**Hand-over after the visit: sample tubes for thermal cyclers**

The customer supplies test kits to diagnostic laboratories that run samples eight at a time. They need a throw-away strip of eight open 0.2 mL tubes; they already buy the cap strips. Volume is 5 million strips a year, and the aim is 3 euro cents each ex works.

**It must fit**
- 96-well cycler blocks and eight-channel pipettes: 9.00 mm pitch, 63.0 ±0.2 mm between end centres. Neighbouring columns are used together.
- Wells with a 17° included taper, from 5.6 mm mouth and 10 mm depth to 6.4 mm mouth and 13 mm depth.
- Heated lids set for tubes 20.5 to 21.2 mm high.
- Cap plugs 5.6 mm across and 2.5 mm long, with a shoulder above.
- Racks with plain 6.5 to 7.5 mm holes.

**In use**
- 0.2 mL in each tube, with at least 3 mm of air under the plug. The level must be visible, the last drop must be reachable with a 0.8 mm pipette end, and tube one must be recognisable.
- A step in block temperature should cross the tube wall within 2 s wherever it touches metal.
- The lid presses with 300 N on a full block. Afterwards the strip must lift out by hand without staying bent.
- Each cap closes with a thumb, under 35 N.
- Spinning at 10,000 g with liquid of 1.2 g/mL, in rotors that support each tube under its upper part and round its lower part.
- −80 to +100 °C in use, and 20 minutes at 121 °C, open, beforehand. Wiped outside with 70% ethanol or bleach.
- No glue or release agent may touch the sample.

The maker is a clean-room plastics moulder. It won't accept any wall that may come out under 0.2 mm, and it has no staff for trimming or joining.

The designer's answer:

**What the brief comes down to**

- Lid: 300 N / 96 = about 3 N a tube, pushing it into a tapered well.
- Lifting out: with friction of 0.25 and a half-angle of 8.5° (tangent 0.149), a cone pressed in with 3 N sticks with 3 × (0.25 − 0.149) / (0.25 + 0.149) = about 0.76 N.
- Capping: up to 35 N on one tube standing in a rack.
- Spinning: about 0.37 g of tube and liquid at 10,000 g pushes down with 36 N; the cap adds a little.

Heights below are measured up from the tip.

**Decisions**

1. **One piece or eight tubes in a carrier?** Separate tubes would mean 40 million pieces a year to place in carriers. At 3 cents a strip and with nobody to join them, that loses. The strip is one moulding, with seven webs between the tubes.

2. **Which plastic survives the autoclave and the plug?** Polystyrene softens near 100 °C, so 121 °C rules it out. Polycarbonate takes the heat, but a tight plug leaves it under lasting stress, and ethanol cracks stressed polycarbonate. Medical polypropylene stands the heat, ethanol and bleach, yields at about 30 MPa, and is translucent enough to show the level.

3. **What stops the tube in the block?** A flange landing on the block would leave an air gap round the cone in any well slightly too large. So the cone is the stop. It has the well's 17° up to a rounded shoulder 11 mm above the tip, where it is about 6.0 mm across.
   - In a 5.6 mm mouth, the block's top comes at 11 − 0.2 / 0.149 = 9.7 mm. The tip stays 0.3 mm off the floor of a 10 mm well.
   - In a 6.4 mm mouth it comes at 12.3 mm, with 0.7 mm under the tip in a 13 mm well.
   - The flange starts at 15.8 mm, so it always stays at least 3.4 mm clear.

4. **How thin is the cone?** Heat needs roughly thickness² / diffusivity to cross a wall, and polypropylene's diffusivity is about 0.1 mm²/s. For 0.25 mm that is 0.25² / 0.1 = 0.6 s; a 0.5 mm wall would take 2.5 s and fail. I choose 0.25 mm rather than the moulder's 0.2 mm limit, so a core pin 0.05 mm off centre is still acceptable. The wall grows to about 0.34 mm in the body.

5. **Room for the sample.** The cone holds about 0.12 mL up to its inner knee. The remaining 0.08 mL stands 3.6 mm high in the nearly straight body, so the level is at 14.0 mm. The plug ends at 18.5 mm. The floor is a bowl with R1.2 corners, so the last drop gathers on the axis.

6. **A seal without a gasket.** The bore is 5.5 mm at the middle of the sealing band. Its 0.6° draft makes it 5.52 mm under the lead-in and 5.48 mm at the plug's end, so a 5.6 mm plug is 0.08 to 0.12 mm oversize. If the collar took all of that it would stretch 0.12 / 5.48 = 2.2%; shared with the plug, I expect about 1%. The collar is 6.5 mm across, with a wall of about 0.5 mm. A 0.5 mm deep lead-in, 6.1 mm wide at the top, centres the plug.

7. **A rim, although it costs two slides.** A plain collar would leave only (6.5 − 6.1) / 2 = 0.2 mm of top face. A 7.2 mm rim leaves 0.4 mm flat after its R0.15 edge. The cap's shoulder stops on this face, and the mould's stripper pushes on it. The price is an undercut between rim and flange.

8. **A flange for racks and rotors.** At 8.2 mm across it overlaps a 7.5 mm hole by 0.35 mm a side and still leaves 0.8 mm to the next column. Its sloping underside centres the tube in the hole. Where it joins the body it is 1.2 mm high, so 36 N gives 36 / (π × 6.1 × 1.2) = 1.6 MPa in shear. The wall below, if it hangs free, bears 36 / (π × 5.8 × 0.34) = 5.8 MPa. Against a yield of 30 MPa that leaves ample room for the cap's share.

9. **Webs that should bend but not stay bent.** The user pinches the two middle collars. The strip bows and the cones should let go in pairs, the end pair last. From an end tube's axis to the edge of the held tube's flange is 22.9 mm, so the web there bears 0.76 × 22.9 = 17 N mm. A web 3.2 mm wide and 1.1 mm high has a section modulus of 0.645 mm³, which gives 27 MPa. At 0.8 mm high it would be 51 MPa, past yield. The webs run from 16.7 to 17.8 mm, with R0.25 roots. Webs at the rim would stiffen the collar on two sides, just where the plug must stretch it evenly; these end below the plug.

10. **Finding tube one.** A patch about 3 mm square, raised 0.1 mm, sits under the first tube's flange. It ends at 12.5 mm, just above the highest block top. A rack's holes hide it, and a strip turned end for end could then go unnoticed, so a tab also points out along the row from the first tube's flange. It is the webs' strap run on to 6 mm from the tube's axis, with R1 corners. From above it stands 6 − 7.2 / 2 = 2.4 mm past the rim, where the other end shows only 0.5 mm of flange. Like the webs it ends below the plug, which leaves the collar free to stretch.

**Making it: what the mould asks**

- Injection moulding suits 5 million a year and these walls. Each tube has its own hot gate on the axis of its tip, on a bought manifold. There is no runner to trim or scrap, and the melt rises evenly round the core pin.
- The gate scar lies in a dimple 0.8 mm across and 0.1 mm deep. The floor is 0.5 mm thick, 0.4 mm at the dimple, to spread the melt.
- The gate insert's seam rings the tip at 1.2 mm. Below it the surface steps in by 0.03 mm, so the seam can't hold the cone off the well.
- The cavity forms the cones and bodies without a parting line. Two slides form the collars and the recess under the rims.
- Ground core pins form the bores. The pins and the body both have about 0.6° of draft.
- The air leaves at the rims, which fill last, and from the tab where the cavity meets the slides.
- The patch runs up into the flange, so it draws from the cavity.

**Order of work**

1. Blend resin and colour; mould and cool.
2. Open the mould, which breaks the gates; open the slides.
3. Strip all eight rims off the pins together.
4. Inspect for pinholes, flash and bow; bag.

Nothing is assembled. The laboratory fits the caps after filling.

**Check against the brief**

- Pitch and span: drawn at 9.00 and 63.00 mm. The ±0.2 mm is to be tested, since a 0.3% error in the shrinkage allowance alone costs 0.19 mm.
- Neighbouring columns: met, 8.2 mm wide in 9 mm.
- Wells: the drawn size fits both ends of the range. In a 10 mm well the 0.3 mm under the tip is thin: a cone 0.1 mm too small across sinks 0.05 / 0.149 = 0.3 mm and uses it up, so this is to be tested on moulded strips.
- Height: met, 21 mm within 20.5 to 21.2 mm.
- Racks: met, 6.5 to 7.5 mm holes; the body is 6.2 mm over the patch and the flange 8.2 mm.
- 0.2 mL with 3 mm of air: met, 4.5 mm.
- Visible level: to be tested in the hand with each colour; a rack's holes hide it from the side.
- Last drop: the 0.8 mm end fits the bowl; recovery to be tested.
- Tube one: met in the hand by the patch, and in a rack by the tab, which shows 2.4 mm past the open rim. How well the tab shows with the caps on, and whether it clears cyclers and rotors, is to be tested.
- Heat through the wall in 2 s: met by calculation, 0.6 s in the cone and about 1.2 s at 0.34 mm.
- Lifting out: not shown. 27 MPa for the last pair is close to the 30 MPa yield, which drops in a warm strip; to be tested, because it relies on the cones letting go in turn and on a guessed friction. Before release the webs must be sized for the measured friction and the warmest strip; they can grow 0.7 mm before they reach the plug.
- Caps: the plug is 0.08 to 0.12 mm oversize in the bore, and closing is estimated at 25 N to enter and 30 N at the stop; seal and force are to be tested.
- Spin: the worst hoop stress, with no help from the rotor, comes under 10.7 mm of liquid: 1.26 MPa × 1.6 mm / 0.25 mm = 8 MPa. To be tested in the rotor, including whether the cones wedge.
- Temperature and wiping: the material suits the heat and the wipes; the autoclave cycle is to be tested for warping, and handling at −80 °C for cracks.
- Clean sample: met, one material with no glue or release agent.
- No wall under 0.2 mm: 0.25 mm as drawn; core shift to be tested.
- No trimming or joining: met.
- 3 cents: not costed; resin, machine time and the mould's share have to be priced. The single piece, direct gates and lack of assembly serve it.

**Trade-offs and open points**

- A web hinges at about 29 N mm. Pulling at one end only, to which the tab may tempt the hand, or cones wedged harder by the lid on a part-filled block or by capping in the block, can leave the strip bent. Those cones must be freed one by one. This stays open until stronger webs prevent it or the customer agrees to that handling.
- When a cap is peeled off, that same tube must be held down in the rack.
- At 100 °C without the lid, caps may lift. The customer must say whether strips are heated that way; if so, the caps need holding down.
- A frozen strip is brittle and should be carried in its rack. If the laboratories can't do that, a tougher grade is needed; we have yet to ask.
- A full 0.2 mL stands 1.7 to 4.4 mm above the block, where it is heated less directly.
- The flange is thicker than the cone that feeds it and may sink slightly, but below the sealing band.

design.py (build123d, millimetres) builds the pieces and their assembly, and ends with product, the parts list, where each made piece names the folder of its shop programs. Its other words: bodies: what moves as one, the first standing still; order: each copy with the way it comes from, and how far; yearly: how many are made in a year; spec: the ratings, loads, sizes and flows of such a product.

FILE: design.py
"""0.2 mL PCR 8-tube strip without caps: one thin-walled polypropylene moulding."""

from math import atan2, cos, degrees, radians, sin, tan

from build123d import *


# Row: pitch 9, one column of a 96-well block or an eight-channel pipette
TUBES = 8
PITCH = 9
HEIGHT = 21

# Body and cone: tube 0.2, which seats in the well of a thermal cycler
BODY_D = 6.1
SHOULDER_D = 6
SHOULDER_R = 10
CONE_LENGTH = 11
CONE_ANGLE = 17  # included

# Tip: formed by the gate insert, whose seam rings it; the gate's scar lies in a dimple
TIP_R = 1
SEAM_Z = 1.2
SEAM_STEP = 0.03  # inward, so that the seam never bears on the well
DIMPLE_D = 0.8
DIMPLE_H = 0.1

# Rim, collar and flange
RIM_D = 7.2
RIM_H = 0.9
COLLAR_D = 6.5
FLANGE_D = 8.2
FLANGE_DROP = 4  # below the rim's top
FLANGE_H = 1.2
FLANGE_EDGE = 0.3
ROOT_R = 0.25
EDGE_R = 0.15

# Mouth: a smooth band that seals on the 5.6 plug of an 8-cap strip, 2.5 deep
BORE_D = 5.5  # at the band's middle, held to 0.03 by ground core pins
SEAL_DEPTH = 1.5  # from the rim to the band's middle
BORE_DRAFT = 0.6  # a side, from the lead-in down to the cone
LEAD_IN_D = 6.1
LEAD_IN_H = 0.5

# Inside, below the seal
CONE_WALL = 0.25
FLOOR = 0.5  # thicker, to spread the melt from the gate
BOWL_R = 1.2

# Webs: straps from collar to collar, flush with the flanges' lower edges
WEB_H = 1.1
WEB_W = 3.2

# Tab that shows tube one from above in a rack: the webs' strap, run on past that tube
TAB_REACH = 6  # from the tube's axis
TAB_R = 1

# Patch that marks tube one; it ends above the cycler's block
PATCH_H = 3.3
PATCH_ARC = 55
PATCH_START = 220  # from the row's direction
PATCH_RISE = 0.1

SPAN = PITCH * (TUBES - 1)
FLANGE_Z = HEIGHT - FLANGE_DROP
BODY_Z = FLANGE_Z - FLANGE_H
WEB_Z = FLANGE_Z - FLANGE_EDGE
TAPER = tan(radians(CONE_ANGLE / 2))
TIP_D = SHOULDER_D - 2 * CONE_LENGTH * TAPER
SEAM_R = TIP_D / 2 + SEAM_Z * TAPER


def tube_places():
    return GridLocations(PITCH, 0, TUBES, 1)


def corner(sketch, point):
    return sketch.vertices().sort_by_distance(point)[0]


def tube_outside():
    tip = (TIP_D / 2 - SEAM_STEP, 0)
    shoulder = (SHOULDER_D / 2, CONE_LENGTH)
    collar_foot = (COLLAR_D / 2, FLANGE_Z)
    collar_top = (COLLAR_D / 2, HEIGHT - RIM_H)
    rim_top = (RIM_D / 2, HEIGHT)
    with BuildPart() as outside:
        with BuildSketch(Plane.XZ) as section:
            Polygon((0, DIMPLE_H), (DIMPLE_D / 2 - DIMPLE_H, DIMPLE_H), (DIMPLE_D / 2, 0), tip,
                    (SEAM_R - SEAM_STEP, SEAM_Z), (SEAM_R, SEAM_Z), shoulder, (BODY_D / 2, BODY_Z),
                    (FLANGE_D / 2, WEB_Z), (FLANGE_D / 2, FLANGE_Z),
                    collar_foot, collar_top, (RIM_D / 2, HEIGHT - RIM_H), rim_top, (0, HEIGHT), align=None)
            fillet(corner(section, tip), TIP_R)
            fillet(corner(section, shoulder), SHOULDER_R)
            fillet(corner(section, collar_foot), ROOT_R)
            fillet([corner(section, collar_top), corner(section, rim_top)], EDGE_R)
        revolve(axis=Axis.Z)
    return outside.part


def tube_inside():
    inner_tip_d = TIP_D - 2 * CONE_WALL / cos(radians(CONE_ANGLE / 2))
    bowl = (inner_tip_d / 2 + FLOOR * TAPER, FLOOR)
    draft = tan(radians(BORE_DRAFT))
    foot_r = BORE_D / 2 - (HEIGHT - SEAL_DEPTH) * draft
    knee_z = (foot_r - inner_tip_d / 2) / (TAPER - draft)
    knee, throat = [(foot_r + z * draft, z) for z in (knee_z, HEIGHT - LEAD_IN_H)]
    with BuildPart() as inside:
        with BuildSketch(Plane.XZ) as section:
            Polygon((0, FLOOR), bowl, knee, throat, (LEAD_IN_D / 2, HEIGHT), (0, HEIGHT), align=None)
            fillet(corner(section, bowl), BOWL_R)
            fillet(corner(section, knee), SHOULDER_R)
        revolve(axis=Axis.Z)
    return inside.part


def patch():
    """It follows the body's draft and runs up into the flange, so that it draws."""
    draft = (BODY_D - SHOULDER_D) / 2 / (BODY_Z - CONE_LENGTH)
    face_r = BODY_D / 2 + PATCH_RISE
    low, high = BODY_Z - PATCH_H, BODY_Z + FLANGE_H / 2
    with BuildPart() as pad:
        with BuildSketch(Plane.XZ.rotated((0, 0, PATCH_START))):
            Polygon((BORE_D / 2, low), (face_r - PATCH_H * draft, low),
                    (face_r + FLANGE_H / 2 * draft, high), (BORE_D / 2, high), align=None)
        revolve(axis=Axis.Z, revolution_arc=PATCH_ARC)
    return pad.part


def strip_outside():
    tube, pad = tube_outside(), patch()
    with BuildPart() as outside:
        with tube_places():
            add(tube)
        with BuildSketch(Plane.XY.offset(WEB_Z)) as straps:
            with Locations((-TAB_REACH / 2, 0)):
                Rectangle(SPAN + TAB_REACH, WEB_W)
            fillet(straps.vertices().group_by(Axis.X)[0], TAB_R)
        extrude(amount=WEB_H)
        web_roots = outside.edges(Select.NEW).filter_by_position(Axis.Z, WEB_Z + FLANGE_EDGE / 4, HEIGHT)
        fillet(web_roots, ROOT_R)
        with Locations((-SPAN / 2, 0)):
            add(pad)
    return outside.part


def make_tube_strip():
    outside, bore = strip_outside(), tube_inside()
    with BuildPart() as strip:
        add(outside)
        with tube_places():
            add(bore, mode=Mode.SUBTRACT)
    return strip.part


LEAN = atan2(FLANGE_D / 2 - SEAM_R, WEB_Z - SEAM_Z)
LIFT = FLANGE_D / 2 * cos(LEAN) - WEB_Z * sin(LEAN)
LYING = Location((0, -HEIGHT / 2, LIFT), (degrees(LEAN) - 90, 0, 0))


def lying(x, y, z):
    return list((LYING * Pos(x, y, z)).position)


if __name__ == "__main__":
    assembly = Compound(children=[
        LYING * make_tube_strip(),  # Tube strip-1
    ])

STRIP = "Tube strip-1"
MIDDLE = lying(0, 0, WEB_Z + WEB_H)  # the fingers pinch the two middle collars together
END_RIM = lying(-SPAN / 2, -(RIM_D + LEAD_IN_D) / 4, HEIGHT)
END_FLOOR = lying(-SPAN / 2, 0, FLOOR)

product = {
    "name": "0.2 mL PCR 8-tube strip",
    "yearly": 5000000,
    "pieces": {"Tube strip": {"folder": "tube_strip", "material": "PP medical", "finish": "translucent #e0709a plastic"}},
    "bodies": {"strip": [STRIP]},
    "order": [{"put": [STRIP]}],
    "spec": {
        "mates": [[STRIP, "tube 0.2"], [STRIP, "pitch 9"]],
        "wetted": [STRIP],
        "meets": ["water", "ethanol", "bleach", "autoclave"],
        "range_c": [-80, 121],  # in use to 100; 121 only open, in the autoclave
        "rcf": 10000,
        "grams": 1,
        "size": [SPAN + TAB_REACH + FLANGE_D / 2, None, None],
        "acts": [
            {"act": "lift", "mate": "bench", "from": 0, "to": 30, "grip": STRIP, "at": MIDDLE,
             "by": ["weight"], "curve": [[0, 0.01], [30, 0.01]], "source": "worked"},
            # It is filled, capped and opened in a rack, where it hangs by its flanges and the cones stay free
            {"act": "stand in rack", "mate": "rack", "from": 0, "to": 16, "grip": STRIP, "at": MIDDLE,
             "hold": "rack", "by": ["flanges landing on the rack"],
             "curve": [[0, 0], [15.8, 0], [16, 0.5]], "source": "estimated"},
            {"act": "pipette to the floor", "mate": "pipette tip", "from": 0, "to": HEIGHT - FLOOR, "grip": "pipette tip",
             "at": END_FLOOR, "hold": STRIP, "by": ["tip touching the bowl"],
             "curve": [[0, 0], [HEIGHT - 2 * FLOOR, 0], [HEIGHT - FLOOR, 0.5]], "source": "estimated"},
            # One cap of eight, sold apart
            {"act": "strip cap close", "mate": "8-cap strip", "from": 0, "to": 2.5, "grip": "8-cap strip", "at": END_RIM,
             "hold": STRIP, "by": ["plug's bead stretching the collar", "cap's shoulder on the rim"],
             "curve": [[0, 0], [0.5, 25], [0.9, 15], [2.3, 17], [2.5, 30]], "source": "estimated"},
            {"act": "tube into hole", "mate": "tube 0.2 hole", "from": 0, "to": 12, "grip": STRIP, "at": MIDDLE,
             "hold": "cycler block", "by": ["cones seating in the wells' tapers"],
             "curve": [[0, 0], [11, 0.1], [11.8, 0.5], [12, 3]], "source": "estimated"},
            # After 3 N from the cycler's lid each cone sticks with 0.75 N; they let go in pairs as the strip bows
            {"act": "tube from hole", "mate": "tube 0.2 hole", "from": 0, "to": 15, "grip": STRIP, "at": MIDDLE,
             "hold": "cycler block", "by": ["cones sticking in the wells' tapers"],
             "curve": [[0, 0], [0.1, 2.5], [0.3, 1.5], [4, 1.5], [4.5, 0.01], [15, 0.01]], "source": "estimated"},
            # The other hand holds down the very tube that is opened, so no web bears the pull
            {"act": "strip cap open", "mate": "8-cap strip", "from": 0, "to": 2.5, "grip": "8-cap strip", "at": END_RIM,
             "hold": STRIP, "by": ["plug's bead rubbing in the bore"],
             "curve": [[0, 0], [0.2, 20], [0.5, 17], [1.6, 15], [2.5, 0]], "source": "estimated"},
        ],
    },
}
